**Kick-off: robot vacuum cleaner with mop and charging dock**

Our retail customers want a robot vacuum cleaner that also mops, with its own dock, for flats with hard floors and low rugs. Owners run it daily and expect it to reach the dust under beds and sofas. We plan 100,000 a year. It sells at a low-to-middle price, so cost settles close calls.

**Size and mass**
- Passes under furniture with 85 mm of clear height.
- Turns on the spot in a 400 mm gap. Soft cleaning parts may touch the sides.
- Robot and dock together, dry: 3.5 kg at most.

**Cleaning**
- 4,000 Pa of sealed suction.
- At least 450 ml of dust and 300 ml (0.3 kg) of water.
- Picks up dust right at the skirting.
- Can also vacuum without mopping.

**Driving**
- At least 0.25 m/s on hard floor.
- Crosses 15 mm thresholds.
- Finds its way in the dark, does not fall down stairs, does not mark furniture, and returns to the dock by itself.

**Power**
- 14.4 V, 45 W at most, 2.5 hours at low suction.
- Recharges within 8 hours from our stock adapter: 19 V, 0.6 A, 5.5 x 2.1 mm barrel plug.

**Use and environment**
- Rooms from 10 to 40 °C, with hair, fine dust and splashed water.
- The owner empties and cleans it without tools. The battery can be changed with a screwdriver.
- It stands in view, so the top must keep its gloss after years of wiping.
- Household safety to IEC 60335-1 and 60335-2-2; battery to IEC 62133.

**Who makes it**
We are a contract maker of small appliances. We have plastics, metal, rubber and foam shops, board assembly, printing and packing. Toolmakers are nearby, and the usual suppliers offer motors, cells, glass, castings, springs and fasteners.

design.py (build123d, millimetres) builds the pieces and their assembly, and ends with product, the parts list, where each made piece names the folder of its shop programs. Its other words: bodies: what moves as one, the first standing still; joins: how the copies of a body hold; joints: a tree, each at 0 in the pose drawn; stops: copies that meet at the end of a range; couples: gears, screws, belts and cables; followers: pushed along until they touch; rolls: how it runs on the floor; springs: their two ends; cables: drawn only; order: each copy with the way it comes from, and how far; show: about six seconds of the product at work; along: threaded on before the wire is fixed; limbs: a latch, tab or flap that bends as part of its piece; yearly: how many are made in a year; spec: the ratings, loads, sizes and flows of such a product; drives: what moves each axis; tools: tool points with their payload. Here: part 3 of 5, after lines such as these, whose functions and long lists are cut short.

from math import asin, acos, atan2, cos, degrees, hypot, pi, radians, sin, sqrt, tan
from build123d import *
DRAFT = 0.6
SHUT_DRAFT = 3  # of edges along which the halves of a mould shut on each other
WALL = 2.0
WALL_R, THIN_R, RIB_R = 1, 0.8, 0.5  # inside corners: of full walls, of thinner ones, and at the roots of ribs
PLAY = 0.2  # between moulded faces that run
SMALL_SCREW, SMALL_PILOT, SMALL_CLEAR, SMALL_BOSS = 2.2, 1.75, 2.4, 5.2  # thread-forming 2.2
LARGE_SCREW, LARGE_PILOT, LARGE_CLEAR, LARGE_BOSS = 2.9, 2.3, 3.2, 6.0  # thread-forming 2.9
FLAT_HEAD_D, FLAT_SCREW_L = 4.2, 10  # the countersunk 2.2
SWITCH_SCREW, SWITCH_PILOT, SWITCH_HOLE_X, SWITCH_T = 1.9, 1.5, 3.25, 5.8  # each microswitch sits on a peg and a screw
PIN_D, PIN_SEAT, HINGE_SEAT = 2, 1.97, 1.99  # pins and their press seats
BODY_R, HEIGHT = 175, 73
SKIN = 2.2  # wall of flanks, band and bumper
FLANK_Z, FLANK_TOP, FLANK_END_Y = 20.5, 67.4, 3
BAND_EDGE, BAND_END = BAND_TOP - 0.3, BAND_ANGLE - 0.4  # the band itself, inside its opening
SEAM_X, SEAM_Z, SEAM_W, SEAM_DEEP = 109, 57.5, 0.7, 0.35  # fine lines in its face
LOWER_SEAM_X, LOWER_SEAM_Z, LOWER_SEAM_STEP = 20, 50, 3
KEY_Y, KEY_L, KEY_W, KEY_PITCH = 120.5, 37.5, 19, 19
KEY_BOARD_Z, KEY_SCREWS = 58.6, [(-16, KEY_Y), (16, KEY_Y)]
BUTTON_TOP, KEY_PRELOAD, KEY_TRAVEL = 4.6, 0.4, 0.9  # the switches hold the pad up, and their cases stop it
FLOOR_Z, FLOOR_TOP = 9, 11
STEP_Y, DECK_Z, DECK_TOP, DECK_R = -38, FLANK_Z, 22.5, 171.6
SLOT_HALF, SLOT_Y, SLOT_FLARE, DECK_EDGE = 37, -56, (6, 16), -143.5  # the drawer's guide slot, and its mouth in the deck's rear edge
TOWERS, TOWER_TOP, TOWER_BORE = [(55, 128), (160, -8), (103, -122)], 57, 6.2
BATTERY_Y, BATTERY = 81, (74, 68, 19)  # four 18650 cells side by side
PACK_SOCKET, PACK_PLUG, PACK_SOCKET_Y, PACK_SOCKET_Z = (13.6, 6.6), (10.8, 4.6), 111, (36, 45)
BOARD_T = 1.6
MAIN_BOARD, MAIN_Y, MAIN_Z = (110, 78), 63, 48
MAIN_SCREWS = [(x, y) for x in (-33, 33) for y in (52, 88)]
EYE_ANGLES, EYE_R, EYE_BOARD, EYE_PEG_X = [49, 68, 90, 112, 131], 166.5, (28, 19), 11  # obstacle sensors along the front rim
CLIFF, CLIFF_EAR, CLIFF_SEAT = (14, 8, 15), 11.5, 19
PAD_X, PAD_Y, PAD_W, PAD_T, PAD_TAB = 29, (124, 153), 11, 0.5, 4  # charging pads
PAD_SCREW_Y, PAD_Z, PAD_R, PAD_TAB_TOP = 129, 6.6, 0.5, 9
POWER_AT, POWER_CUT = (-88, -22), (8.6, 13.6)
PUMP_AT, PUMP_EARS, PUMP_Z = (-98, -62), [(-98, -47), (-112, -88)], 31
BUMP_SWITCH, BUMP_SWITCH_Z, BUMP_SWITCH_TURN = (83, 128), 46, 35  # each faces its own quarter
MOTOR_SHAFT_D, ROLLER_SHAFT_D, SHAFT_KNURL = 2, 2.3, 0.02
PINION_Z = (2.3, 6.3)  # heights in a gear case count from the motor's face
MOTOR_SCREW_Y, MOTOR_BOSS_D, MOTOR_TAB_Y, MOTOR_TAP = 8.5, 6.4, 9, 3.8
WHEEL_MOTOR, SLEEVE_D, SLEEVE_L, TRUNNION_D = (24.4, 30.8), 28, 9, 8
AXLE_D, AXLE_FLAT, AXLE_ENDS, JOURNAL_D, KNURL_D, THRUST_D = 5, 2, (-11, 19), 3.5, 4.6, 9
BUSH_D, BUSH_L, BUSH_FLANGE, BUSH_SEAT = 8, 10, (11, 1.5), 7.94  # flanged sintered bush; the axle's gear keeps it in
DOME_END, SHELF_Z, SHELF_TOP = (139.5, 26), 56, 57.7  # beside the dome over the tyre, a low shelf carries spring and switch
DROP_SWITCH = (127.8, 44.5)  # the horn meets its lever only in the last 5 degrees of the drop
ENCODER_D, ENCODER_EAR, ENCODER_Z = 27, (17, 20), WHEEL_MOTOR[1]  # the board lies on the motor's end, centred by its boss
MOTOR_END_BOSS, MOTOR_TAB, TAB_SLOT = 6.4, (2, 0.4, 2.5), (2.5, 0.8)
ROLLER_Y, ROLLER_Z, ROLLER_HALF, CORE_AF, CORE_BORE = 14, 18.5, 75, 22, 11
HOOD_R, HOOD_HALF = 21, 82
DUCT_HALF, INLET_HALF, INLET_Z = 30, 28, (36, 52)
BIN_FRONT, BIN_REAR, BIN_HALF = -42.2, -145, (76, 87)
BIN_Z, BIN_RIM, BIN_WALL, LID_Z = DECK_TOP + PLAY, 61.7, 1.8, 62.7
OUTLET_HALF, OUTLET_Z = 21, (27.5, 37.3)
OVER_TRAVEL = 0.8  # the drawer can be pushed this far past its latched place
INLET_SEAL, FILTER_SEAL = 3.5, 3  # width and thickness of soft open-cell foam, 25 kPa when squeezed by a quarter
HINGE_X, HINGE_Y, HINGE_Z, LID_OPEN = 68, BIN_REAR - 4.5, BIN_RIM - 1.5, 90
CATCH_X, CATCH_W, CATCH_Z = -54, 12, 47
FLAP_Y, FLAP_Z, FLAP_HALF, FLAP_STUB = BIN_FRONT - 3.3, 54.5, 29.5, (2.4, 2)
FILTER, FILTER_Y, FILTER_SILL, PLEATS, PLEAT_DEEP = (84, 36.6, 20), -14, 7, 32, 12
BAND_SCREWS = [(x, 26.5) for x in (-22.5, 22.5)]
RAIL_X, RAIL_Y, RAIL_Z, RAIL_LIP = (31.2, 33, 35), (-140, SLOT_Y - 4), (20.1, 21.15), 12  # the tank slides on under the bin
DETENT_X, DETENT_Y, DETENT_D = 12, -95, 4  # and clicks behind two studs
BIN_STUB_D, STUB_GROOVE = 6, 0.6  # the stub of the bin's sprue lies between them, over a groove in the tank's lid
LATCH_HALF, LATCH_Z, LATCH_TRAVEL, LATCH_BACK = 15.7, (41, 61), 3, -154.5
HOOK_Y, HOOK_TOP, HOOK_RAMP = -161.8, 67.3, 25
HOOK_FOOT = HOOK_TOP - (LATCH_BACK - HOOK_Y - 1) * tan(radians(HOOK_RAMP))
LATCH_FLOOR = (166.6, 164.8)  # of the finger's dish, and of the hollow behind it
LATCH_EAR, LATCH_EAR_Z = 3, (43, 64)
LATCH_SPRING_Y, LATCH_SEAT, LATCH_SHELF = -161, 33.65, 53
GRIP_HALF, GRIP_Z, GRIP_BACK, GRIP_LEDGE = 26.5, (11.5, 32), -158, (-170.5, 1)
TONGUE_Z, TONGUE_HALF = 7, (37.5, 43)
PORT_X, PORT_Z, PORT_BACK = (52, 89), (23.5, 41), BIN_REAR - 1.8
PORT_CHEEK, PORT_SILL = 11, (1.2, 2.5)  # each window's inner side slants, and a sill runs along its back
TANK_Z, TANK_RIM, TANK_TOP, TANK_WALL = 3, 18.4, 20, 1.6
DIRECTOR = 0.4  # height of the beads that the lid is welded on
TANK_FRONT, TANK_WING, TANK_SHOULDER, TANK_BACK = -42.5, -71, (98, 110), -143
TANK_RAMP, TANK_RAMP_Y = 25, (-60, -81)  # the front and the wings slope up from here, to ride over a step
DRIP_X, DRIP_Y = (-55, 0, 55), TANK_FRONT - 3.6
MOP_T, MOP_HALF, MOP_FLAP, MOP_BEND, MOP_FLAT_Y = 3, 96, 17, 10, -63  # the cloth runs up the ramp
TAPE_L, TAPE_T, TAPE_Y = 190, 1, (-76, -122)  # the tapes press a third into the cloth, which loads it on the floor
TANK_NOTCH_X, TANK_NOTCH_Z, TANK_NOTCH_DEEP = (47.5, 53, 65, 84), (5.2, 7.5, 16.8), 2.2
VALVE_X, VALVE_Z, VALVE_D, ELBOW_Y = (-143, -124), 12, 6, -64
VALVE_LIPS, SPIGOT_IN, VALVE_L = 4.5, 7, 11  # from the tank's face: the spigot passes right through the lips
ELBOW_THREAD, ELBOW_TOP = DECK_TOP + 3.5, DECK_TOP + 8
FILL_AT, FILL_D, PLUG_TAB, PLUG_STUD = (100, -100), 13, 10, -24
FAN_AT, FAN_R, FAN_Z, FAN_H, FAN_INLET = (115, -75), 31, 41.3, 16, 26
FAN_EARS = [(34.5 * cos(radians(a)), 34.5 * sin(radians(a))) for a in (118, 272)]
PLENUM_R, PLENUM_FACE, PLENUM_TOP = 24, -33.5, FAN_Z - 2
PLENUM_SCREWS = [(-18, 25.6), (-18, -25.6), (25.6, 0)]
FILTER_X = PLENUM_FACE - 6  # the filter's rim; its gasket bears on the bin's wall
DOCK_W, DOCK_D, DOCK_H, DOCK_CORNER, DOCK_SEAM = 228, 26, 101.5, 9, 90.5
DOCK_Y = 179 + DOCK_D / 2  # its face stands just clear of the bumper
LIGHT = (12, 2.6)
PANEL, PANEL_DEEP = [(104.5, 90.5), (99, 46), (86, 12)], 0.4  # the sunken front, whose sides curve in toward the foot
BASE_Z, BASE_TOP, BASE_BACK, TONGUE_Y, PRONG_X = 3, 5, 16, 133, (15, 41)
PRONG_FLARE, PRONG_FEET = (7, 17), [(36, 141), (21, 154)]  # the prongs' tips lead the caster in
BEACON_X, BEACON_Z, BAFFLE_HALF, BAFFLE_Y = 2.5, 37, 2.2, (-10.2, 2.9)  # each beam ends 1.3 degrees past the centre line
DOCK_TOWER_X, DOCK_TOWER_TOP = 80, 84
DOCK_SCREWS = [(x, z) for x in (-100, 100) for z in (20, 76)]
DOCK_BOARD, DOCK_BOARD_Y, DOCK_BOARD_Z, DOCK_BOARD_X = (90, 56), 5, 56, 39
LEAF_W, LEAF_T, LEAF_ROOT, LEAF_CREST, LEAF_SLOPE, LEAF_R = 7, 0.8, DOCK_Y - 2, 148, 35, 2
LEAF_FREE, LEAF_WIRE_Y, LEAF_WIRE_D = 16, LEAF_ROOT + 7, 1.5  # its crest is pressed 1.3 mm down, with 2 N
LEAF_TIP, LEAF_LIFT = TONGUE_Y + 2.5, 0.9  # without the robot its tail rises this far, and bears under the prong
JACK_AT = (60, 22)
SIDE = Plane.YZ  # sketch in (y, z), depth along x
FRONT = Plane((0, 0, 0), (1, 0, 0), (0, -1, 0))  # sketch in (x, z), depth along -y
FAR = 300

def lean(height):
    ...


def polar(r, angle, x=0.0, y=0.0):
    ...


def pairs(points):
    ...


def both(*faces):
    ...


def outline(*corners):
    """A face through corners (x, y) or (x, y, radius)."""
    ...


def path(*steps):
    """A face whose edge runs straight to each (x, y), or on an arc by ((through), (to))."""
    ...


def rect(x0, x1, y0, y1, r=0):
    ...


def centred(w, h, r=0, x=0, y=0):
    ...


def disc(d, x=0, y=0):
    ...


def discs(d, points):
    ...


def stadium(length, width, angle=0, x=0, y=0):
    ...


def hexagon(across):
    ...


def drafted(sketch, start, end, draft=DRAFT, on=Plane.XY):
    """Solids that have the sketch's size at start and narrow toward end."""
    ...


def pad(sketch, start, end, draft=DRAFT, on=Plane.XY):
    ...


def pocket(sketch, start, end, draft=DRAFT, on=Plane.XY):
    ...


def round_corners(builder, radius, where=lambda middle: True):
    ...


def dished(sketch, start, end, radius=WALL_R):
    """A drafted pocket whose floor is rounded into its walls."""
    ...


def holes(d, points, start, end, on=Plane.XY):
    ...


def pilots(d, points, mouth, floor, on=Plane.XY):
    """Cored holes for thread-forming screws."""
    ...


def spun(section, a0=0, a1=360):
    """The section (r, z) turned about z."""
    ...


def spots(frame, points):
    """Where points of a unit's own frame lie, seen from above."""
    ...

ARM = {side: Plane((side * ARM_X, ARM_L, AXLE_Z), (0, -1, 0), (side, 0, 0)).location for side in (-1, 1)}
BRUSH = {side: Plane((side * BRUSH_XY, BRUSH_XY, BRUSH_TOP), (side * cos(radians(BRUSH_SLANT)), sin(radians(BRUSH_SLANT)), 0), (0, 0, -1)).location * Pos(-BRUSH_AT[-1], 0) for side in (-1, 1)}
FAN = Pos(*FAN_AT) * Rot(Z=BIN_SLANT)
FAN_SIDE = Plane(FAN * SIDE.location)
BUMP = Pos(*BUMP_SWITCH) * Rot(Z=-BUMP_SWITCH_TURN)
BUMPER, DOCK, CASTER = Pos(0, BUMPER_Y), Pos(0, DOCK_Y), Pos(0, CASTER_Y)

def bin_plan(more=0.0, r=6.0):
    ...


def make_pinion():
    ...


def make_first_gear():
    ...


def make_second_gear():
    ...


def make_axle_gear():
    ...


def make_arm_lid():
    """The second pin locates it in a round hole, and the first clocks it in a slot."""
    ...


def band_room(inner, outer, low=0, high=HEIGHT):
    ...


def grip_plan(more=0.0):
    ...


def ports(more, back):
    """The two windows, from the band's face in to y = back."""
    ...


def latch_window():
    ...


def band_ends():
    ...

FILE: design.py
def make_bin_band():
    inner, top, wall = BODY_R - SKIN, BAND_EDGE, 1.8
    tongue = outline((-TONGUE_HALF[0], TONGUE_Z, 1), (TONGUE_HALF[0], TONGUE_Z, 1), (TONGUE_HALF[1] + 0.5, FLANK_Z + 1), (-TONGUE_HALF[1] - 0.5, FLANK_Z + 1))
    within = band_room(100, BODY_R - 1)
    with BuildPart() as band:
        add(spun(outline((inner, FLANK_Z), (BODY_R, FLANK_Z + 0.05), (BODY_R, top - 0.05), (inner, top)), 270 - BAND_END, 270 + BAND_END))
        add(drafted(tongue, 166, 180, DRAFT, FRONT)[0] & band_room(inner, BODY_R))
        walls = drafted(grip_plan(wall), 176, -GRIP_BACK - wall, DRAFT, FRONT) + [w - drafted(bin_plan(), BIN_RIM, FLANK_Z)[0] for w in ports(wall, BIN_REAR + 0.6)]
        walls += drafted(both(rect(LATCH_HALF + 0.3, LATCH_HALF + 2.5, GRIP_Z[1], LATCH_EAR_Z[1] + 0.3)), 176, -LATCH_BACK + 1.85, DRAFT, FRONT)  # the latch's guides
        walls += drafted(both(rect(3.3, 4.7, GRIP_Z[1], GRIP_Z[1] + 5)), 176, -GRIP_BACK - 1, DRAFT, FRONT)  # its spring stands between these
        add([w & within for w in walls])
        round_corners(band, THIN_R, lambda at: hypot(at.X, at.Y) > inner - 0.1 and at.Z > FLANK_Z + 1 and abs(at.X) > LATCH_HALF + 1)  # behind the face
        add(band_ends(), mode=Mode.SUBTRACT)
        ledge = drafted(rect(-FAR, FAR, 0, GRIP_Z[0] + GRIP_LEDGE[1] + lean(GRIP_LEDGE[0] - GRIP_BACK)), -GRIP_BACK, -GRIP_LEDGE[0], DRAFT, FRONT)
        add(drafted(grip_plan(), 176, -GRIP_BACK, DRAFT, FRONT)[0] - ledge, mode=Mode.SUBTRACT)
        holes(LARGE_CLEAR, BAND_SCREWS, -GRIP_BACK, -GRIP_BACK - wall, FRONT)
        sill = drafted(rect(-FAR, FAR, 0, PORT_Z[0] + PORT_SILL[1]), -PORT_BACK, PORT_SILL[0] - PORT_BACK, 0, FRONT)
        add([port - sill for port in ports(0, PORT_BACK)], mode=Mode.SUBTRACT)
        pocket(latch_window(), 171.4, 176, 0, FRONT)
        add(spun(outline((BODY_R - SEAM_DEEP, SEAM_Z), (BODY_R + SEAM_DEEP, SEAM_Z - SEAM_W), (BODY_R + SEAM_DEEP, SEAM_Z + SEAM_W)), 195, 345), mode=Mode.SUBTRACT)
        lower = spun(outline((BODY_R - SEAM_DEEP, LOWER_SEAM_Z), (BODY_R + SEAM_DEEP, LOWER_SEAM_Z - SEAM_W), (BODY_R + SEAM_DEEP, LOWER_SEAM_Z + SEAM_W)), 270, 345)
        add(both(lower & drafted(rect(LOWER_SEAM_X + SEAM_W / 2, SEAM_X + SEAM_W / 2, 0, HEIGHT), 100, 180, 0, FRONT)[0]), mode=Mode.SUBTRACT)
        uprights = drafted(both(rect(SEAM_X, SEAM_X + SEAM_W, FLANK_Z + 1, SEAM_Z)), 140, 130, DRAFT, FRONT)
        uprights += drafted(both(rect(LOWER_SEAM_X, LOWER_SEAM_X + SEAM_W, LOWER_SEAM_Z - LOWER_SEAM_STEP, LOWER_SEAM_Z + SEAM_W / 2)), 176, 170, DRAFT, FRONT)
        add([line & band_room(BODY_R - SEAM_DEEP, BODY_R + 1) for line in uprights], mode=Mode.SUBTRACT)
    return band.part


def make_port_pad():
    """The pale foam at the back of each window; z = 0 is its glued face."""
    with BuildPart() as foam:
        pad(centred(22, 12, 1.5), 0, 1, 0)
    return foam.part


def latch_pocket():
    """For the spring. It is open below, and its sides lean because the mould shuts along them."""
    half = lambda y: 3.25 + (y + LATCH_FLOOR[1]) * tan(radians(SHUT_DRAFT))
    plan = outline(*((side * half(y), y, r) for side, y, r in ((1, LATCH_BACK, 0), (-1, LATCH_BACK, 0), (-1, -LATCH_FLOOR[1], THIN_R), (1, -LATCH_FLOOR[1], THIN_R))))
    return drafted(plan, 0, HEIGHT, 0)[0] & drafted(rect(-FAR, FAR, -FAR, LATCH_SHELF + 0.08), -LATCH_BACK, FAR, DRAFT, FRONT)[0]


def make_latch():
    low, high = LATCH_Z
    face, back, (floor, hollow) = BODY_R + 0.4, -LATCH_BACK, LATCH_FLOOR
    plan = lambda less: rect(less - LATCH_HALF, LATCH_HALF - less, low + less, high - less, max(4.8 - less, 1.5))
    hook = outline((HOOK_Y, high - 1), (HOOK_Y, HOOK_TOP), (HOOK_Y + 1, HOOK_TOP), (LATCH_BACK, HOOK_FOOT), (LATCH_BACK, high - 1))
    with BuildPart() as latch:
        pad(plan(-0.15), back, face, DRAFT, FRONT)
        fillet(latch.edges().group_by(Axis.Y)[0], 0.7)
        pad(rect(-LATCH_HALF - LATCH_EAR, LATCH_HALF + LATCH_EAR, *LATCH_EAR_Z, 1), back, back + 1.7, 0, FRONT)  # ears behind the band's guides, up to the hook
        add(drafted(hook, -FAR, FAR, 0, SIDE)[0] & drafted(rect(-12, 12, 0, HEIGHT), back, face, DRAFT, FRONT)[0])
        pocket([centred(4.4, 12, 0, x, high + 6.2) for x in (-8, 0, 8)], back, -HOOK_Y - 2.2, DRAFT, FRONT)  # the ramp is four ribs
        pocket(plan(1.9), face, floor, 9, FRONT)  # the finger's dish
        fillet(latch.edges().filter_by_position(Axis.Y, -floor - 0.01, -floor + 0.01), 1.2)
        pocket(plan(1.7), back, hollow, DRAFT, FRONT)
        pad(rect(-5.2, 5.2, low + 0.2, LATCH_SHELF + 1.8), hollow, back + 0.3, DRAFT, FRONT)  # round the spring's pocket
        round_corners(latch, THIN_R, lambda at: abs(at.Y + hollow) < 0.01)
        add(latch_pocket(), mode=Mode.SUBTRACT)
    return latch.part


def inlet_plan(more=0.0):
    return rect(-INLET_HALF - more, INLET_HALF + more, INLET_Z[0] - more, INLET_Z[1] + more, 2 + more / 2)


def outlet_plan(more=0.0):
    return rect(-OUTLET_HALF - more, OUTLET_HALF + more, OUTLET_Z[0] - more, OUTLET_Z[1] + more, 2 + more / 2)


def bin_outlet(reach):
    """The opening in the slanted wall, cored along x."""
    return Solid.extrude(FAN_SIDE.location * Pos(Z=FILTER_X - 0.5) * outlet_plan(), (reach, 0, 0))


def hinge_keyhole():
    """The lid's pin clips into this. Its mouth leans forward and its rear leg springs, so a lid that is forced past its stop comes off unharmed."""
    mouth = Pos(HINGE_Y, HINGE_Z) * Rot(Z=-45) * centred(PIN_D - 0.3, 4, 0, 0, 2)
    return disc(PIN_D + PLAY, HINGE_Y, HINGE_Z) + [mouth, rect(HINGE_Y - 1.05, HINGE_Y + 0.1, HINGE_Z - 6.5, HINGE_Z)]


def flap_bearings(front):
    """Closed seats for the flap's stubs; they are cored through the front wall, where the gasket covers them."""
    half = (FLAP_STUB[0] + PLAY) / 2
    return drafted(both(rect(FLAP_HALF + 0.1, FLAP_HALF + FLAP_STUB[1] + 0.3, FLAP_Z - half, FLAP_Z + half)), -front, half - FLAP_Y, 0, FRONT)


def make_bin():
    floor = BIN_Z + BIN_WALL
    inside = FILTER_X - FILTER[2] - 0.5
    cassette = FAN * Pos(0, FILTER_Y)
    guides = [cassette * f for side in (1, -1) for f in (centred(FILTER[2] + 5.4, 1.8, 0, inside + FILTER[2] / 2 + 0.9, side * (FILTER[0] / 2 + 1.2)), centred(1.8, 5, 0, inside - 0.9, side * (FILTER[0] / 2 - 0.5)))]
    (inner, lip, web), (rear, front), outer, stop = RAIL_X, RAIL_Y, SLOT_HALF - 0.25, SLOT_Y - OVER_TRAVEL
    with BuildPart() as tub:
        pad(bin_plan(), BIN_RIM, BIN_Z)
        pocket(outline((BIN_FRONT - 3, BIN_Z), (BIN_FRONT + 1, BIN_Z), (BIN_FRONT + 1, BIN_Z + 2.3)), -FAR, FAR, 0, SIDE)  # leads onto the deck
        rail = outline((web, front), (outer - 1, front), (outer, front - 4), (outer, rear), (web, rear))
        pad(both(rail), BIN_Z, RAIL_Z[0], 0)  # run in the deck's slot, and carry the tank on their lips
        pad(both(rect(lip, web, rear, rear + RAIL_LIP), rect(lip, web, front - RAIL_LIP, front)), *RAIL_Z, 0)
        pad(rect(2 - inner, inner - 2, stop - 1.6, stop), BIN_Z, DECK_Z + 0.5, 0)  # the drawer's stop
        pad([disc(BIN_STUB_D, 0, DETENT_Y), *both(disc(DETENT_D, DETENT_X, DETENT_Y))], BIN_Z, RAIL_Z[0])
        pad(discs(LARGE_BOSS, BAND_SCREWS), -BIN_REAR - 1, -GRIP_BACK - BIN_WALL, DRAFT, FRONT)
        pilots(LARGE_PILOT, BAND_SCREWS, -GRIP_BACK - BIN_WALL, -BIN_REAR, FRONT)
        pad(both(rect(HINGE_X - 3, HINGE_X, HINGE_Y - 2.5, BIN_REAR + 1)), BIN_RIM, HINGE_Z - 9)  # hinge lugs
        pad(both(rect(HINGE_X - 3, HINGE_X, HINGE_Y - 2.5, HINGE_Y + 0.5)), BIN_RIM, HINGE_Z + 2.8)
        pad(centred(CATCH_W - 2, 2.4, 0, CATCH_X, BIN_FRONT - 0.1), BIN_RIM, CATCH_Z)  # the lid's catch hooks under this
        pad(both(*(rect(x - 1, x + 1, LATCH_BACK + 0.1, BIN_REAR + 1) for x in (4, LATCH_HALF + LATCH_EAR / 2))), BIN_RIM, LATCH_Z[0] - LATCH_TRAVEL)  # back the latch
        round_corners(tub, RIB_R, lambda at: abs(at.Y - BIN_REAR) < 0.5 and at.Z > GRIP_Z[1])
        dished(bin_plan(-BIN_WALL), BIN_RIM, floor, THIN_R)
        pad(guides, floor, floor + 28)  # hold the filter
        pad(both(rect(FLAP_HALF + 0.2, FLAP_HALF + 4.2, FLAP_Y - 3, BIN_FRONT - 1)), floor, FLAP_Z + 3)  # bearings of the flap
        round_corners(tub, RIB_R, lambda at: BIN_REAR + 1 < at.Y < BIN_FRONT - 1 and at.Z > floor - 0.1)
        pad([cassette * centred(1, 1, 0, inside, side * (FILTER[0] / 2 - 1.6)) for side in (1, -1)], floor, floor + 26, 0)  # ribs that press it on its gasket
        add(flap_bearings(BIN_FRONT + 1), mode=Mode.SUBTRACT)
        pocket(inlet_plan(), -BIN_FRONT - 1, -BIN_FRONT + 2.5, 0, FRONT)
        add(bin_outlet(7), mode=Mode.SUBTRACT)
        add(both(*drafted(hinge_keyhole(), HINGE_X - 4, HINGE_X, 0, SIDE)), mode=Mode.SUBTRACT)
    return tub.part


CATCH_FACE, CATCH_ROOT = BIN_FRONT + 1.2, 7.6
CATCH_INSIDE = [(CATCH_FACE - 1.15, CATCH_Z - 0.55), (CATCH_FACE, CATCH_Z + 0.05), (CATCH_FACE + 0.15, LID_Z + BIN_WALL)]  # its slope draws the lid down


def catch_taper(section):
    return drafted(section, -FAR, FAR, 0, SIDE)[0] & drafted(centred(CATCH_ROOT, FAR, 0, CATCH_X), LID_Z + BIN_WALL, CATCH_Z - 5, SHUT_DRAFT)[0]


def over_barb():
    """The mould reaches the catch's barb through the lid, with a blade that tapers like the catch."""
    (tip, low), _, (_, top) = CATCH_INSIDE
    return catch_taper(outline(*CATCH_INSIDE, (tip - (top - low) * tan(radians(SHUT_DRAFT)), top)))


def make_bin_lid():
    top, face = LID_Z + BIN_WALL, CATCH_FACE
    catch = outline((face + 1.8, top), (face + 1.6, CATCH_Z - 3), (face + 0.1, CATCH_Z - 3), (face - 1.15, CATCH_Z - 1), *CATCH_INSIDE)
    with BuildPart() as lid:
        pad(bin_plan(), LID_Z, top, 0)
        neck = outline((HINGE_X + 0.3, BIN_REAR + 1), (HINGE_X + 0.3, HINGE_Y - 3), (HINGE_X + 4.3, HINGE_Y - 3), (HINGE_X + 9, BIN_REAR - 1), (HINGE_X + 10, BIN_REAR + 1))
        pad(both(neck), LID_Z, top, 0)
        pad(both(rect(HINGE_X + 0.3, HINGE_X + 4.3, HINGE_Y - 3, HINGE_Y + 3)), LID_Z, HINGE_Z - 3)
        holes(HINGE_SEAT, [(HINGE_Y, HINGE_Z)], -HINGE_X - 5, HINGE_X + 5, SIDE)
        pad(rect(CATCH_X - CATCH_W / 2, CATCH_X + CATCH_W / 2, BIN_FRONT - 1, face + 1.8), LID_Z, top, 0)
        add(over_barb(), mode=Mode.SUBTRACT)
        add(catch_taper(catch))
        pad([rect(-38, 38, y - 0.5, y + 0.5) for y in (-70, -95, -120)], LID_Z, LID_Z - 2)
    return lid.part


def make_lid_gasket():
    with BuildPart() as gasket:
        pad(bin_plan() - bin_plan(-3), LID_Z - 1.5, LID_Z, 0)
    return gasket.part


def make_inlet_gasket():
    with BuildPart() as gasket:
        pad(inlet_plan(INLET_SEAL) + discs(7, pairs([(FLAP_HALF + 1.2, FLAP_Z)])) - inlet_plan(), 0, INLET_SEAL, 0)
    return gasket.part


def make_outlet_gasket():
    with BuildPart() as gasket:
        pad(outlet_plan(3.6) - outlet_plan(), 0, 3, 0)
    return gasket.part


def make_flap():
    """It hangs from two stubs, which are x, inside the inlet; it is bowed to spring them into their seats. Suction swings it in."""
    d, length = FLAP_STUB
    with BuildPart() as flap:
        pad(rect(-FLAP_HALF, FLAP_HALF, INLET_Z[0] - 2 - FLAP_Z, d / 2 + 0.3, 0), -0.6, 0.6, 0, FRONT)
        for side in (1, -1):
            pad(disc(d), side * (FLAP_HALF - 3), side * (FLAP_HALF + length), 0, SIDE)
    return flap.part


def make_filter_frame():
    """z = 0 is the grid on the dirty side."""
    long, high, deep = FILTER
    with BuildPart() as frame:
        pad(centred(long, high, 2), deep, 0)
        pocket(centred(long - 3, high - 3, 1), deep, 1.5)
        pocket([centred(14.5, 13, 1, 16 * k, FILTER_SILL + 6.5 + 14.4 * row - high / 2) for k in range(-2, 3) for row in (0, 1)], 1.5, 0, 0)  # over a sill that keeps the first dust off
        pad(centred(24, 1.7, 0.5, 0, high / 2 - 1.1), 0, -10)  # a fingertip lifts it out by this tab
    return frame.part


def make_filter_gasket():
    with BuildPart() as gasket:
        pad(centred(*FILTER[:2], 2) - centred(FILTER[0] - 2 * FILTER_SEAL, FILTER[1] - 2 * FILTER_SEAL, 1), 0, FILTER_SEAL, 0)
    return gasket.part


def filter_layer(thickness):
    with BuildPart() as layer:
        pad(centred(FILTER[0] - 3.4, FILTER[1] - 3.4, 1), 0, thickness, 0)
    return layer.part


def make_filter_mesh():
    return filter_layer(0.3)


def make_filter_foam():
    return filter_layer(3)


def make_hepa_filter():
    long, high, deep = FILTER[0] - 3.28, FILTER[1] - 3.28, PLEAT_DEEP
    pleats = [((long - 2.2) * (k / PLEATS - 1) / 2, 0.2 + (deep - 1.8) * (k % 2)) for k in range(2 * PLEATS + 1)]
    with BuildPart() as hepa:
        pad(centred(long, high, 1) - centred(long - 2.6, high - 2.6), 0, deep, 0)
        pad(outline(*pleats, *((x, z + 1.5) for x, z in reversed(pleats))), 1 - high / 2, high / 2 - 1, 0, FRONT)
    return hepa.part


def tank_plan(less=0.0, back=None):
    """The tank's outline; with back, that of its water chamber."""
    r, front, wing = BODY_R - less, TANK_FRONT - less, TANK_WING - less
    corner = (sqrt(r * r - wing * wing), wing)
    half = [(TANK_SHOULDER[0] - less / 2, front), (TANK_SHOULDER[1] - less / 2, wing), corner]
    if back is None:
        return path(*half, ((0, -r), (-corner[0], wing)), *((-x, y) for x, y in half[1::-1]))
    end, middle = (sqrt(r * r - back * back), back), polar(r, -40)
    return path(*half, (middle, end), (-end[0], back), ((-middle[0], middle[1]), (-corner[0], wing)), *((-x, y) for x, y in half[1::-1]))


def tongue_notch():
    return outline((-TONGUE_HALF[0] - 0.3, TONGUE_Z - 0.3), (TONGUE_HALF[0] + 0.3, TONGUE_Z - 0.3), (TONGUE_HALF[1] + 0.9, FLANK_Z + 1), (-TONGUE_HALF[1] - 0.9, FLANK_Z + 1))


def ramp_z(y, foot):
    return TANK_Z + (y - foot) * tan(radians(TANK_RAMP))


def under_ramps(up=0.0):
    """All that lies under the slopes of the tank's front and wings."""
    front, wing = (drafted(outline((foot - 6, ramp_z(foot - 6, foot) + up), (foot + 25, ramp_z(foot + 25, foot) + up), (foot + 25, -1), (foot - 6, -1)), -FAR, FAR, 0, SIDE)[0] for foot in TANK_RAMP_Y)
    outboard = drafted(rect(TANK_SHOULDER[1] - 6 - 1.3 * up, FAR, -FAR, 0), 0, TANK_RIM, 45)[0]
    return [front, *both(wing & outboard)]


def drip_rib(less=0.0):
    """It parts the drip channel, which runs from the outlet valve along the front, from the water."""
    near, far = less, 1.4 - less
    front, wing, (x0, x1) = TANK_FRONT - TANK_WALL - 4, TANK_WING - VALVE_L - 2, TANK_SHOULDER
    side = lambda t: [(-133 - t, TANK_WING - 0.8), (-133 - t, wing - t, 1 + t), (0.7 - x1 + 0.7 * t, wing - t, 1 + t), (3.8 - x0 + 0.7 * t, front - t, 2.4 - t),
                      (62 + t, front - t, 1 + t), (62 + t, TANK_FRONT - 0.8)]
    return outline(*side(near), *reversed(side(far)))


def make_tank():
    floor, rim = TANK_Z + TANK_WALL, TANK_RIM - DIRECTOR
    with BuildPart() as tank:
        pad(tank_plan(), rim, TANK_Z)
        chamber = drafted(tank_plan(TANK_WALL, TANK_BACK + TANK_WALL), TANK_RIM, floor)[0]
        add(chamber - under_ramps(TANK_WALL / cos(radians(TANK_RAMP))), mode=Mode.SUBTRACT)
        round_corners(tank, THIN_R)
        pad(drip_rib(), floor, rim)
        round_corners(tank, RIB_R)
        bays = [disc(2 * BODY_R - 4) & rect(-45, 45, -FAR, TANK_BACK), *both(disc(2 * BODY_R - 7.6) & rect(46.5, 84, -FAR, TANK_BACK), disc(2 * BODY_R - 3.6) & rect(85.8, 94, -FAR, TANK_BACK))]
        pocket(bays, TANK_RIM, floor)  # dry bays behind the rim
        round_corners(tank, THIN_R, lambda at: at.Y < TANK_BACK)
        pocket(tongue_notch(), -TANK_BACK + 8, 180, 0, FRONT)
        notch = lambda a, b: both(rect(a, b, -BODY_R, -100) - disc(2 * (BODY_R - TANK_NOTCH_DEEP)))
        pocket(notch(TANK_NOTCH_X[0], TANK_NOTCH_X[3]), TANK_Z, TANK_NOTCH_Z[0], 0)
        pocket(notch(*TANK_NOTCH_X[2:]), TANK_NOTCH_Z[0], TANK_NOTCH_Z[2])
        pocket(notch(*TANK_NOTCH_X[:2]), *TANK_NOTCH_Z[1:], 0)
        seam = tank_plan(0.4, TANK_BACK + 0.4) - tank_plan(1.2, TANK_BACK + 1.2)
        pad([seam, drip_rib(0.3)], rim, TANK_RIM, 30)  # energy directors in one closed seam; drawn before they melt
        add(under_ramps(), mode=Mode.SUBTRACT)
        holes(1.2, [(x, DRIP_Y) for x in DRIP_X], TANK_Z, TANK_RIM)  # drip holes over the cloth's front edge
        holes(VALVE_D, [(x, VALVE_Z) for x in VALVE_X], -TANK_WING - 1, -TANK_WING + 2.2, FRONT)
    return tank.part


def plug_plan(more=0.0):
    """The plug's flange with its pull tab, and the tether out to its stud."""
    r = FILL_D / 2 + 2.8
    return disc(2 * (r + more)) + [rect(0, r + PLUG_TAB + more, -4.5 - more, 4.5 + more, 3 + more), rect(PLUG_STUD, 0, -2 - more, 2 + more), disc(7 + 2 * more, PLUG_STUD)]


def make_tank_lid():
    (inner, lip, web), (rear, front) = RAIL_X, RAIL_Y
    filler, seat, click = Pos(*FILL_AT), TANK_RIM - 0.2, DETENT_Y - DETENT_D / 2 + 0.1
    dish = lambda more: filler * rect(FILL_D / 2 + 5 - more, FILL_D / 2 + 23 + more, -8 - more, 8 + more, 5 + more)
    rib_ends = [centred(3, 6, 0, 62.7, TANK_FRONT - 2), centred(3, 6, 0, -133.7, TANK_WING - 2)]
    with BuildPart() as lid:
        pad(tank_plan(), TANK_RIM, TANK_TOP, 0)
        pocket([rect(-TONGUE_HALF[1] - 0.3, TONGUE_HALF[1] + 0.3, -FAR, TANK_BACK - 8, 2)], TANK_RIM, TANK_TOP, 0)
        pocket(outline((TANK_FRONT - 3, TANK_TOP), (TANK_FRONT + 1, TANK_TOP), (TANK_FRONT + 1, TANK_TOP - 0.9)), -FAR, FAR, 0, SIDE)  # leads under the deck
        pad(both(rect(inner, lip - PLAY, rear, front + 1), rect(inner, web - PLAY, front + 0.1, front + 1.8)), TANK_TOP, BIN_Z - 0.1, 0)  # hook over the lips of the bin's rails, and stop on them
        pad(both(outline((inner, rear), (lip, rear), (web - PLAY, rear + 4), (web - PLAY, front + 1), (inner, front + 1))), RAIL_Z[1] + 0.15, BIN_Z - 0.1, 0)
        ridge = outline((click, TANK_TOP), (click - 0.8, TANK_TOP + 0.8), (click - 1.8, TANK_TOP + 0.8), (click - 4.5, TANK_TOP))
        add(both(*drafted(ridge, DETENT_X - 3, DETENT_X + 3, 0, SIDE)))  # spring past the bin's studs
        groove = lambda more, end: rect(-BIN_STUB_D / 2 - more, BIN_STUB_D / 2 + more, end, DETENT_Y + BIN_STUB_D / 2 + more, 2)
        pad(groove(0.5 + TANK_WALL, TANK_BACK + 4), TANK_RIM, TANK_RIM - STUB_GROOVE, 0)
        pocket(groove(0.5, -FAR), TANK_TOP, TANK_TOP - STUB_GROOVE, 0)  # clears the scar of the bin's gate
        step = tank_plan(TANK_WALL + 0.15, TANK_BACK + TANK_WALL + 0.15) - tank_plan(TANK_WALL + 1.45, TANK_BACK + TANK_WALL + 1.45)
        pad(step - rib_ends, TANK_RIM, TANK_RIM - 1.5, 0)  # locates it on the weld's seam, and backs the melt
        pad(filler * plug_plan(2.2), TANK_RIM, seat - TANK_WALL, 0)  # sunken filler, with a dish for the finger under the plug's tab
        pad([dish(TANK_WALL), filler * disc(6.2, PLUG_STUD)], TANK_RIM, seat - 5)
        pocket(filler * plug_plan(0.6), TANK_TOP, seat, 0)
        pocket(dish(0), TANK_TOP, seat - 5 + TANK_WALL)
        holes(3, spots(filler, [(PLUG_STUD, 0)]), seat, seat - 3.8)
        holes(FILL_D, [FILL_AT], TANK_Z, TANK_TOP)
    return lid.part

def make_tank_plug():
    """z = 0 is the underside of its flange."""
    r = FILL_D / 2
    with BuildPart() as plug:
        pad(plug_plan() - disc(1.3), 0, 1.5, 0)  # with the tank's vent
        add(spun(outline((r + 0.25, 0), (r + 0.25, -3), (r - 0.5, -4), (r - 1.8, -4), (r - 1.8, 0))))
        pad(disc(3.3, PLUG_STUD), 0, -3, 0)
    return plug.part


def mop_plan():
    """The part of the cloth that lies flat."""
    r, wing, back = BODY_R - 2, TANK_RAMP_Y[1], TANK_BACK - 2
    half = [(MOP_HALF, MOP_FLAT_Y), (TANK_SHOULDER[1] - 2, wing), (sqrt(r * r - wing * wing), wing)]
    end, middle = (sqrt(r * r - back * back), back), polar(r, -40)
    return path(*half, (middle, end), (-end[0], back), ((-middle[0], middle[1]), (-half[2][0], wing)), *((-x, y) for x, y in half[1::-1])) + rect(-42, 42, -167, back + 10, 4)


MOP_KNEE = (TANK_RAMP_Y[0] + MOP_T / 2 * tan(radians(TANK_RAMP / 2)), MOP_T / 2)


def make_mop_cloth():
    with BuildPart() as cloth:
        pad(mop_plan(), 0, MOP_T, 0)
        pad(bent_strip([(MOP_FLAT_Y, MOP_T / 2), MOP_KNEE, polar(MOP_FLAP, TANK_RAMP, *MOP_KNEE)], MOP_T, MOP_BEND), -MOP_HALF, MOP_HALF, 0, SIDE)
    return cloth.part


def make_hook_tape(width):
    """z = 0 is its glued face."""
    with BuildPart() as tape:
        pad(centred(TAPE_L, width, 2), 0, -TAPE_T, 0)
    return tape.part


# ---------------------------------------------------------------- fan duct
def plenum_plan(less=0.0):
    r = PLENUM_R - less
    return path((PLENUM_FACE + less, -r), (0, -r), ((r, 0), (0, r)), (PLENUM_FACE + less, r))


def make_fan_duct():
    with BuildPart() as duct:
        pad(plenum_plan(), DECK_TOP, PLENUM_TOP)
        pad(rect(PLENUM_FACE, PLENUM_FACE + 2.2, -28, 28), DECK_TOP, OUTLET_Z[1] + 4)
        pad(discs(LARGE_BOSS, FAN_EARS), DECK_TOP, FAN_Z)  # the blower is clamped on these, which sets its gasket's squeeze
        pad([Rot(Z=degrees(atan2(y, x))) * rect(PLENUM_R - 1, 32.5, -0.8, 0.8) for x, y in FAN_EARS], DECK_TOP, PLENUM_TOP)
        pad(discs(SMALL_BOSS, PLENUM_SCREWS), DECK_TOP, DECK_TOP + 10.5)
        dished(plenum_plan(1.8), DECK_TOP, PLENUM_TOP - 1.8, THIN_R)
        pocket(outlet_plan(), PLENUM_FACE - 1, PLENUM_FACE + 2.6, 0, SIDE)
        holes(FAN_INLET, [(0, 0)], PLENUM_TOP - 2, PLENUM_TOP)
        pilots(LARGE_PILOT, FAN_EARS, FAN_Z, FAN_Z - 10)
        pilots(SMALL_PILOT, PLENUM_SCREWS, DECK_TOP, DECK_TOP + 9)
    return duct.part


def fan_ears(width):
    return [Rot(Z=degrees(atan2(y, x))) * stadium(16 + width, width, 0, hypot(x, y) - 8, 0) for x, y in FAN_EARS]


def make_fan_seat():
    with BuildPart() as seat:
        pad(disc(FAN_INLET + 14) - disc(FAN_INLET), 0, 3, 0)
    return seat.part


def make_exhaust_foam():
    with BuildPart() as foam:
        pad(centred(28, FAN_H + 8, 2) - centred(17, FAN_H - 3, 1), 0, 5, 0)
    return foam.part


# ---------------------------------------------------------------- dock
def dock_plan(less=0.0):
    return centred(DOCK_W - 2 * less, DOCK_D - 2 * less, DOCK_CORNER - less)


def dock_tray(side, less, draft):
    """The plan of one half, less a wall; its sides turn about the ends of its round corners to take this draft."""
    deep, r, straight = DOCK_D / 2 - less, DOCK_CORNER - less, DOCK_D / 2 - DOCK_CORNER
    half = lambda y: DOCK_W / 2 - less - lean(straight) - (y - straight) * tan(radians(draft))
    return outline((-half(0), 0), (half(0), 0), (half(deep), side * deep, r), (-half(deep), side * deep, r))


def dock_half(side):
    """One half of the dock's body, parted at y = 0; side is -1 for the half that faces the robot."""
    ends = drafted(rect(-FAR, FAR, BASE_TOP, DOCK_SEAM), 0, -side * DOCK_D, DRAFT, FRONT)[0]
    add(drafted(dock_tray(side, 0, DRAFT) - dock_tray(side, WALL, SHUT_DRAFT), 0, DOCK_H, 0)[0] & ends)


def make_dock_window():
    with BuildPart() as front:
        dock_half(-1)
        (x0, z0), (x1, z1), (x2, z2) = PANEL
        pocket(path((x0, z0), ((x1, z1), (x2, z2)), (-x2, z2), ((-x1, z1), (-x0, z0))), DOCK_D / 2, DOCK_D / 2 - PANEL_DEEP, 0, FRONT)
        pad(discs(SMALL_BOSS, DOCK_SCREWS), DOCK_D / 2 - WALL + 0.3, -2, DRAFT, FRONT)
        pilots(SMALL_PILOT, DOCK_SCREWS, -2, 8, FRONT)
    return front.part


def make_dock_back():
    wall_y = DOCK_D / 2 - WALL
    posts = pairs([(DOCK_BOARD_X, DOCK_BOARD_Z)])
    with BuildPart() as back:
        dock_half(1)
        pad(discs(8.6, DOCK_SCREWS), -wall_y - 0.3, -2, DRAFT, FRONT)
        pocket(discs(5.4, DOCK_SCREWS), -DOCK_D / 2, -4, DRAFT, FRONT)
        holes(SMALL_CLEAR, DOCK_SCREWS, -4, -2, FRONT)
        pad(discs(SMALL_BOSS, posts), -wall_y, -DOCK_BOARD_Y, DRAFT, FRONT)
        pilots(SMALL_PILOT, posts, -DOCK_BOARD_Y, -wall_y, FRONT)
        holes(8.2, [JACK_AT], -wall_y + 1, -DOCK_D, FRONT)  # for the 5.5 x 2.1 barrel socket
    return back.part


def make_dock_cap():
    roof, towers = DOCK_H - WALL, pairs([(DOCK_TOWER_X, 0)])
    with BuildPart() as cap:
        pad(dock_plan(), DOCK_SEAM, DOCK_H)
        chamfer(cap.edges().group_by(Axis.Z)[-1], 0.6)
        chamfer(cap.edges().group_by(Axis.Z)[0], 0.4)
        dished(dock_plan(WALL), DOCK_SEAM, roof)
        pad([centred(1.3, DOCK_D - WALL, 0, x) for x in (-96, -60, 60, 96)], roof, DOCK_SEAM + 0.5)
        round_corners(cap, RIB_R, lambda at: at.Z > DOCK_SEAM + 1)
        pad([centred(1.1, DOCK_D - 2 * WALL - 0.2, 0, x) for x in (-96, -60, 60, 96)], DOCK_SEAM + 0.5, DOCK_SEAM - 3)  # locate the two halves
        pad(discs(LARGE_BOSS, towers), roof, DOCK_TOWER_TOP)
        pilots(LARGE_PILOT, towers, DOCK_TOWER_TOP, roof - 1)
        pocket(stadium(LIGHT[0] + 0.1, LIGHT[1] + 0.1), roof, DOCK_H, 0)
    return cap.part


def make_light_guide():
    roof = DOCK_H - WALL
    with BuildPart() as guide:
        pad(stadium(*LIGHT), roof, DOCK_H, 0)
        pad(stadium(LIGHT[0] + 5, LIGHT[1] + 4), roof - 1.4, roof, 0)
        pad(centred(8, LIGHT[1], 0.5), roof - 1.4, DOCK_BOARD_Z + DOCK_BOARD[1] / 2 - 2)
    return guide.part


def base_plan(less=0.0):
    half, rear, front = DOCK_W / 2 - less, DOCK_Y + DOCK_D / 2 + BASE_BACK - less, DOCK_Y - DOCK_D / 2 - 1.6 + less
    inner, outer, tip = PRONG_X[0] + less, PRONG_X[1] - less, TONGUE_Y + less
    right = [(half, rear, DOCK_CORNER - less), (half, front, DOCK_CORNER - less), (outer + 12, front, 6 + less), (outer, 162, 6 + less), (outer, tip, 6 - less),
             (PRONG_X[0] + PRONG_FLARE[0] + 0.7 * less, tip, 3 - less), (inner, TONGUE_Y + PRONG_FLARE[1], 8 - less), (inner, 162 + less, 8 + less)]
    return outline(*right, *((-x, y, r) for x, y, r in reversed(right)))


def make_dock_base():
    towers, roots = pairs([(DOCK_TOWER_X, DOCK_Y)]), pairs([(PAD_X, LEAF_ROOT)])
    with BuildPart() as base:
        pad(base_plan(), 0.8, BASE_TOP)
        pocket(base_plan(1.8), 0.8, BASE_Z)
        pad(Pos(0, DOCK_Y) * (dock_plan(WALL + 0.15) - dock_plan(WALL + 1.6)), BASE_TOP, BASE_TOP + 2.5, 0)  # locates the body
        pad(discs(3.6, pairs(PRONG_FEET)), BASE_Z, 0)  # stand on the floor under the contacts
        rear, front = BAFFLE_Y
        half = BAFFLE_HALF + lean(BEACON_Z - BASE_TOP)
        pad([DOCK * rect(-1, 1, rear, front), DOCK * rect(-half, half, rear, rear + 2)], BASE_TOP, BEACON_Z + 7)  # parts the two beams: both are seen only on the centre line
        pad(discs(TOWER_BORE + 5.2, towers), BASE_TOP, DOCK_TOWER_TOP)
        pocket(discs(TOWER_BORE + 1.6, towers), BASE_Z, DOCK_TOWER_TOP - WALL)
        holes(LARGE_CLEAR, towers, DOCK_TOWER_TOP - WALL, DOCK_TOWER_TOP)
        pad(discs(SMALL_BOSS, roots), BASE_TOP, BASE_TOP + 6)
        pilots(SMALL_PILOT, roots, BASE_Z, BASE_TOP + 4.6)
        pocket(both(rect(PAD_X - LEAF_W / 2 - 1, PAD_X + LEAF_W / 2 + 1, LEAF_TIP + 3.5, DOCK_Y - DOCK_D / 2 - 3, 1), centred(5, 3.4, 1, PAD_X, LEAF_ROOT + 7.4)), BASE_Z, BASE_TOP, 0)
    return base.part


def bent_strip(points, thickness, radius):
    """The section of a strip whose middle runs through points, with that inside radius at each bend."""
    ways = [atan2(b[1] - a[1], b[0] - a[0]) for a, b in zip(points, points[1:])]
    turns = [0, *((b - a + pi) % (2 * pi) - pi for a, b in zip(ways, ways[1:])), 0]
    sides = []
    for side in (1, -1):
        edge = []
        for k, ((x, y), turn) in enumerate(zip(points, turns)):
            normal, off = ways[max(k - 1, 0)] + turn / 2 + pi / 2, side * thickness / 2 / cos(turn / 2)
            edge.append((x + off * cos(normal), y + off * sin(normal), turn and radius + thickness * (side * turn < 0)))
        sides.append(edge)
    return outline(*sides[0], *reversed(sides[1]))


LEAF_Z = BASE_Z - LEAF_T / 2
LEAF_PEAK = PAD_Z - LEAF_T / 2 + (LEAF_R + LEAF_T / 2) * (1 / cos(radians(LEAF_SLOPE)) - 1)
LEAF_RUN = [(LEAF_PEAK - z) / tan(radians(LEAF_SLOPE)) for z in (LEAF_Z, LEAF_Z - LEAF_LIFT)]
LEAF_PATH = [(LEAF_ROOT + 9, LEAF_Z), (LEAF_CREST + LEAF_RUN[0], LEAF_Z), (LEAF_CREST, LEAF_PEAK), (LEAF_CREST - LEAF_RUN[1], LEAF_Z - LEAF_LIFT), (LEAF_TIP, LEAF_Z - LEAF_LIFT)]


def make_dock_contact():
    """A leaf spring whose hump presses up on the robot's pad."""
    with BuildPart() as leaf:
        pad(bent_strip(LEAF_PATH, LEAF_T, LEAF_R), -LEAF_W / 2, LEAF_W / 2, 0, SIDE)
        holes(SMALL_CLEAR, [(0, LEAF_ROOT)], 0, BASE_Z)
        holes(LEAF_WIRE_D, [(0, LEAF_WIRE_Y)], 0, BASE_Z)  # for the wire
    return leaf.part


# ---------------------------------------------------------------- circuit boards, bare
def board(plan, screws, d):
    with BuildPart() as pcb:
        pad(plan - discs(d, screws), 0, BOARD_T, 0)
    return pcb.part


MAIN_HOLES = [(x, y - MAIN_Y) for x, y in MAIN_SCREWS]
KEY_BOARD, KEY_HOLES = (42, 32), [(x, y - KEY_Y) for x, y in KEY_SCREWS]
DOCK_HOLES = pairs([(DOCK_BOARD_X, 0)])
EYE_FRONT = 3.2


def make_main_board():
    return board(centred(*MAIN_BOARD, 3), MAIN_HOLES, LARGE_CLEAR)


def make_key_board():
    return board(centred(*KEY_BOARD, 2), KEY_HOLES, SMALL_CLEAR)


def make_dock_board():
    return board(centred(*DOCK_BOARD, 2), DOCK_HOLES, SMALL_CLEAR)


def make_eye_board():
    return board(rect(-EYE_BOARD[0] / 2, EYE_BOARD[0] / 2, EYE_FRONT - EYE_BOARD[1], EYE_FRONT, 1) - disc(2, EYE_PEG_X, 0), [(0, 0)], SMALL_CLEAR)


def encoder_blank():
    return board(disc(ENCODER_D) + rect(0, ENCODER_EAR[0], -ENCODER_EAR[1] / 2, ENCODER_EAR[1] / 2, 2), [(0, 0)], MOTOR_END_BOSS + 0.1)


def make_encoder_board():
    with BuildPart() as pcb:
        add(encoder_blank())
        pocket([stadium(*TAB_SLOT, 0, 0, y) for y in (-MOTOR_TAB_Y, MOTOR_TAB_Y)], 0, BOARD_T, 0)  # plated; the motor's terminals pass right through
    return pcb.part


# ---------------------------------------------------------------- bought parts
def screw(d, length, head_d, head_h, tip):
    """Pan head with a cross recess; without head_h, countersunk."""
    r, big = d / 2, head_d / 2
    head = [(r, 0), (big, 0), (big, head_h * 0.55), (big * 0.66, head_h), (0, head_h)] if head_h else [(r, r - big), (big, 0), (0, 0)]
    with BuildPart() as part:
        add(spun(outline((0, -length), (r - tip * 0.5, -length), (r, tip - length), *head)))
        pocket([centred(head_d * 0.55, d * 0.2), centred(d * 0.2, head_d * 0.55)], head_h, head_h - d * 0.33, 0)
    return part.part


def make_flat_screw():
    return screw(SMALL_SCREW, FLAT_SCREW_L, FLAT_HEAD_D, 0, 1.6)


def make_switch_screw():
    return screw(SWITCH_SCREW, 10, 3.6, 1.6, 1.5)


def make_small_screw(length=6.5):
    return screw(SMALL_SCREW, length, 4.2, 1.8, 1.76)


def make_large_screw():
    return screw(LARGE_SCREW, 9.5, 5.5, 2.4, 2.3)


def make_machine_screw(length=5):
    return screw(2.5, length, 5, 2.1, 0.3)


def make_pin(d, length):
    with BuildPart() as pin:
        pad(disc(d), 0, length, 0)
        chamfer(pin.edges().filter_by(GeomType.CIRCLE), d / 10)
    return pin.part


def make_ring(bore, outside, length):
    """A bush, washer or ring magnet."""
    with BuildPart() as ring:
        pad(disc(outside) - disc(bore), 0, length, 0)
    return ring.part


def make_axle_bush():
    """z = 0 is the underside of its flange."""
    with BuildPart() as bush:
        pad(disc(BUSH_FLANGE[0]), 0, BUSH_FLANGE[1], 0)
        pad(disc(BUSH_D), 0, BUSH_FLANGE[1] - BUSH_L, 0)
        holes(AXLE_D, [(0, 0)], -BUSH_L, BUSH_L)
    return bush.part


def make_motor(d, length, boss, shaft, screw_y):
    """The front of the can lies on z = 0, the shaft points to +z."""
    with BuildPart() as motor:
        pad(disc(d), 0, 3 - length, 0)
        fillet(motor.edges().group_by(Axis.Z)[-1], 0.8)
        pad(disc(d - 0.8), 3 - length, -length, 0)
        pad(disc(boss), 0, 1.7, 0)
        pad(disc(MOTOR_END_BOSS), -length, -length - 1.5, 0)
        pad([centred(*MOTOR_TAB[:2], 0, 0, y) for y in (-MOTOR_TAB_Y, MOTOR_TAB_Y)], -length, -length - MOTOR_TAB[2], 0)  # terminals
        holes(shaft + 0.04, [(0, 0)], -length - 2, 2)
        holes(2.5, [(0, screw_y), (0, -screw_y)], 0, -MOTOR_TAP)
    return motor.part


def make_motor_shaft(d, tail):
    with BuildPart() as shaft:
        pad(disc(d), 7, -tail, 0)
        chamfer(shaft.edges().filter_by(GeomType.CIRCLE), 0.2)
        pad(disc(d + SHAFT_KNURL), *PINION_Z, 0)  # knurled for the pinion
    return shaft.part


FAN_NOZZLE, FAN_NOZZLE_Y = 38, (10, 30.5)


def make_blower():
    """z = 0 is the face with the inlet."""
    low, high = FAN_NOZZLE_Y
    with BuildPart() as case:
        pad([disc(2 * FAN_R), rect(0, FAN_NOZZLE, low - 2, high - 2)], 0, FAN_H, 0)
        pad(fan_ears(7), 0, WALL, 0)
        pad(disc(28), FAN_H, FAN_H + 10, 0)  # motor and its driver
        fillet(case.edges().group_by(Axis.Z)[-1], 2)
        pocket([disc(2 * FAN_R - 3), rect(0, FAN_NOZZLE, low - 0.5, high - 3.5)], 1.5, FAN_H - 1.5, 0)
        holes(FAN_INLET, [(0, 0)], 0, 2)
        holes(3.04, [(0, 0)], 2, FAN_H + 8)
        holes(LARGE_CLEAR, FAN_EARS, 0, WALL)
    return case.part


def make_impeller():
    vane = path((12.5, 0), (polar(19.5, 24), polar(26, 42)), polar(26, 44.5), (polar(19.5, 27), polar(12.5, 4.5)))
    with BuildPart() as impeller:
        pad(disc(52.4), FAN_H - 3.5, FAN_H - 2.3, 0)
        pad([Rot(Z=a) * vane for a in range(0, 360, 40)], 3.2, FAN_H - 3.5, 0)
        pad(disc(52.4) - disc(FAN_INLET), 2.2, 3.2, 0)
        pad(disc(7), 8, FAN_H - 3.5, 0)
        pad(disc(3), FAN_H - 2.3, FAN_H + 7.8, 0)
    return impeller.part


def make_battery():
    wide, long, high = BATTERY
    with BuildPart() as pack:
        pad(discs(high, [((k - 1.5) * (wide - high) / 3, high / 2) for k in range(4)]), -long / 2, long / 2 - 3, 0, FRONT)
        pad(stadium(wide, high, 0, 0, high / 2), long / 2 - 3, long / 2, 0, FRONT)  # the protection board, under the sleeve
        y, neck = BATTERY_Y - PACK_SOCKET_Y, PACK_SOCKET_Z[0] - FLOOR_TOP - 2.3
        pad(centred(16, 7.4, 1, 0, y), high / 2, neck, 0)  # its plug is fixed to that board, and enters the socket as the pack goes in
        pad(centred(*PACK_PLUG, 0, 0, y), neck, neck + 4, 0)
        chamfer(pack.edges().group_by(Axis.Z)[-1], 0.7)
    return pack.part


def make_battery_pad():
    with BuildPart() as foam:
        pad(centred(64, 20, 2), 0, 1.5, 0)
    return foam.part


def make_microswitch():
    """12.8 x 6.5 x 5.8; it lies on z = 0, its lever lies toward +y."""
    with BuildPart() as case:
        pad(rect(-6.4, 6.4, -1.5, 5, 0.4), 0, SWITCH_T, 0)
        pad([centred(0.5, 3.5, 0, x, -3.25) for x in (-5.08, 0, 5.08)], 2.3, 3.5, 0)
        holes(2, pairs([(SWITCH_HOLE_X, 0)]), 0, SWITCH_T)
    return case.part


LEVER_AT, LEVER_L, LEVER_ANGLE, LEVER_TRAVEL = (-5.5, 5.7), 17, 16, 12


def make_switch_lever():
    with BuildPart() as lever:
        pad(Pos(*LEVER_AT) * Rot(Z=LEVER_ANGLE) * (rect(0, LEVER_L, -0.15, 0.15) + disc(1.3)), 1, 4.8, 0)
    return lever.part


def make_tact_switch():
    with BuildPart() as case:
        pad(centred(6, 6, 0.3), 0, BUTTON_TOP - KEY_TRAVEL, 0)
        pad([centred(9, 0.7, 0, 0, y) for y in (-2.25, 2.25)], 0, 0.3, 0)  # terminals
        holes(3.6, [(0, 0)], 2.2 - KEY_TRAVEL, BUTTON_TOP)
    return case.part


def make_tact_button():
    with BuildPart() as button:
        pad(disc(3.5), 2.2, BUTTON_TOP, 0)
    return button.part


def make_power_switch():
    """z = 0 is the panel's face, the rocker points down."""
    with BuildPart() as switch:
        pad(centred(POWER_CUT[0] - 0.1, POWER_CUT[1] - 0.1), 0, 11, 0)
        pad(centred(10.5, 15, 1), -1.5, 0, 0)
        pad(outline((-5, -1.5), (5, -1.5), (5, -2), (0, -2.2), (-5, -3.8)), -3.2, 3.2, 0, SIDE)
        pad(both(outline((6, 2.02), (7.6, 2.02), (6.7, 6), (6, 6))), -2, 2, 0, SIDE)  # snap barbs
        pad([centred(3.7, 0.6, 0, 0, y) for y in (-3, 3)], 11, 16, 0)
    return switch.part


def make_battery_socket():
    """z = 0 is the panel's face; the pack's plug enters from below."""
    wide, deep = PACK_SOCKET
    with BuildPart() as socket:
        pad(centred(wide - 0.1, deep - 0.1), 0, PACK_SOCKET_Z[1] - PACK_SOCKET_Z[0], 0)
        pad(centred(wide + 3, deep + 1), -1, 0, 0)
        pad(both(outline((6, 2.02), (7.6, 2.02), (6.7, 6), (6, 6))), -2, 2, 0, FRONT)  # snap barbs
        pocket(centred(*(size + PLAY for size in PACK_PLUG)), -1, 3, 0)
    return socket.part


def make_cliff_sensor():
    """An infrared pair behind a lens that looks down through the floor."""
    long, wide, high = CLIFF
    with BuildPart() as sensor:
        pad(centred(long, wide, 1), FLOOR_Z, FLOOR_Z + high, 0)
        pad(stadium(12, 6, 0, CLIFF_EAR - 3, 0), CLIFF_SEAT, CLIFF_SEAT + 1.6, 0)
        holes(SMALL_CLEAR, [(CLIFF_EAR, 0)], CLIFF_SEAT, CLIFF_SEAT + 2)
        pocket([centred(5, 5.6, 1, x, 0) for x in (-3.2, 3.2)], FLOOR_Z, FLOOR_Z + 0.8, 0)
    return sensor.part


def make_speaker():
    """z = 0 is the back of its magnet."""
    with BuildPart() as speaker:
        add(spun(outline((0, 0), (7, 0), (7, 2), (13, 3.2), (14, 3.2), (14, 5), (12.6, 5), (4, 3.4), (0, 4.2))))
    return speaker.part


PUMP_PORTS = [(PUMP_AT[0] - 15, PUMP_AT[1] + y, PUMP_Z + 12) for y in (4, -4)]


def make_pump():
    x, y = PUMP_AT
    with BuildPart() as pump:
        pad(centred(18, 20, 3, x, y), PUMP_Z - 1, PUMP_Z + 17, 0)
        pad(disc(15.5, x, PUMP_Z + 8), 10 - y, 35 - y, 0, FRONT)  # its motor
        pad([stadium(12, 6.4, 90, x, PUMP_EARS[0][1] - 2.8), outline((x - 17, y - 29, 3), (x - 11, y - 29), (x - 5, y - 8), (x - 9, y - 8), (x - 17, y - 22))], PUMP_Z, PUMP_Z + 1.6, 0)
        pad(discs(2.8, [p[1:] for p in PUMP_PORTS]), x - 9, PUMP_PORTS[0][0], 0, SIDE)
        holes(1.4, [p[1:] for p in PUMP_PORTS], x - 9, PUMP_PORTS[0][0], SIDE)
        holes(SMALL_CLEAR, PUMP_EARS, PUMP_Z, PUMP_Z + 2)
    return pump.part


def make_water_elbow():
    """Its stem stands up through the deck; the nose enters the tank's valve."""
    reach = ELBOW_Y - TANK_WING + SPIGOT_IN
    with BuildPart() as elbow:
        pad(disc(6), VALVE_Z - 3, DECK_Z, 0)
        pad(hexagon(8), DECK_Z - 2, DECK_Z, 0)
        pad(disc(5), DECK_Z, ELBOW_THREAD, 0)  # M5
        pad(disc(2.8), ELBOW_THREAD, ELBOW_TOP, 0)
        pad(disc(3, 0, VALVE_Z), 0, reach - 1.5, 0, FRONT)
        pad(disc(3, 0, VALVE_Z), reach - 1.5, reach, 18, FRONT)
        holes(1.5, [(0, 0)], VALVE_Z - 0.9, ELBOW_TOP)
        holes(1.4, [(0, VALVE_Z)], 0, reach, FRONT)
    return elbow.part


def make_tank_valve():
    """z = 0 is the tank's outer face. Its lips are drawn as the spigot spreads them; its far end takes a 3 mm tube."""
    r = VALVE_D / 2 + 0.15
    with BuildPart() as valve:
        add(spun(outline((1.35, 0.4), (2, 1), (4, 1), (4, 0), (r, 0), (r, -2.5), (2.7, -3.2), (2.7, -VALVE_L), (1.45, -VALVE_L), (1.45, 2 - VALVE_L), (2, 2.5 - VALVE_L),
                         (2, 1.3 - VALVE_LIPS), (1.7, -VALVE_LIPS), (1.35, -VALVE_LIPS))))
    return valve.part


def make_jack():
    """The 5.5 x 2.1 panel socket; z = 0 is the panel's face."""
    with BuildPart() as jack:
        pad(disc(10), 0, 2, 0)
        pad(disc(8), 0, -8, 0)
        pad(disc(6.5), -8, -13, 0)
        pocket(disc(5.6) - disc(2), 2, -7, 0)
    return jack.part


def make_nut(thread, across, high):
    with BuildPart() as nut:
        pad(hexagon(across) - disc(thread), 0, high, 0)
    return nut.part


def make_foot():
    with BuildPart() as foot:
        pad(disc(10), 0, -3, 15)
    return foot.part


# ---------------------------------------------------------------- assembly
SIDES = {"right": 1, "left": -1}
ARMS, BRUSHES = [ARM[s] for s in SIDES.values()], [BRUSH[s] for s in SIDES.values()]
UP = Rot(X=180)  # for a screw that is driven from below
DROP_SWITCHES = [Pos(*DROP_SWITCH, SHELF_TOP), Pos(-DROP_SWITCH[0], DROP_SWITCH[1], SHELF_TOP + SWITCH_T) * Rot(Y=180)]
BUMP_SWITCHES = [BUMP * Pos(Z=BUMP_SWITCH_Z + SWITCH_T) * Rot(Y=180), Pos(-BUMP_SWITCH[0], BUMP_SWITCH[1], BUMP_SWITCH_Z) * Rot(Z=BUMP_SWITCH_TURN)]
KEYS = [Pos(0, KEY_Y + y, KEY_BOARD_Z + BOARD_T) for y in (KEY_PITCH / 2, -KEY_PITCH / 2)]
CASSETTE = FAN * Plane((FILTER_X - FILTER[2], FILTER_Y, BIN_Z + BIN_WALL + FILTER[1] / 2), (0, 1, 0), (1, 0, 0)).location
BLOWER = FAN * Pos(Z=FAN_Z)
DOCK_PCB = DOCK * Pos(0, DOCK_BOARD_Y, DOCK_BOARD_Z) * FRONT.location
JACK = DOCK * Pos(JACK_AT[0], DOCK_D / 2, JACK_AT[1]) * Rot(X=-90)
IDLE_END, BLOCK_X = -ROLLER_HALF, -HOOD_HALF - 0.2

if __name__ == "__main__":
    flat, small, large, motor_screw = make_flat_screw(), make_small_screw(), make_large_screw(), make_machine_screw()
    long_screw, wheel_screw, arm_pin, gear_pin, hinge_pin = make_small_screw(9.5), make_machine_screw(6), make_pin(PIN_D, 18), make_pin(PIN_D, 12), make_pin(PIN_D, 8)
    wheel_motor, brush_motor = make_motor(*WHEEL_MOTOR, MOTOR_BOSS_D, MOTOR_SHAFT_D, MOTOR_SCREW_Y), make_motor(32, 19.5, MOTOR_BOSS_D, MOTOR_SHAFT_D, MOTOR_SCREW_Y)
    wheel_shaft, brush_shaft = make_motor_shaft(MOTOR_SHAFT_D, ENCODER_Z + 6), make_motor_shaft(MOTOR_SHAFT_D, 20)
    pinion_2, first_gear, second_gear, axle_gear, arm_lid = make_pinion(), make_first_gear(), make_second_gear(), make_axle_gear(), make_arm_lid()
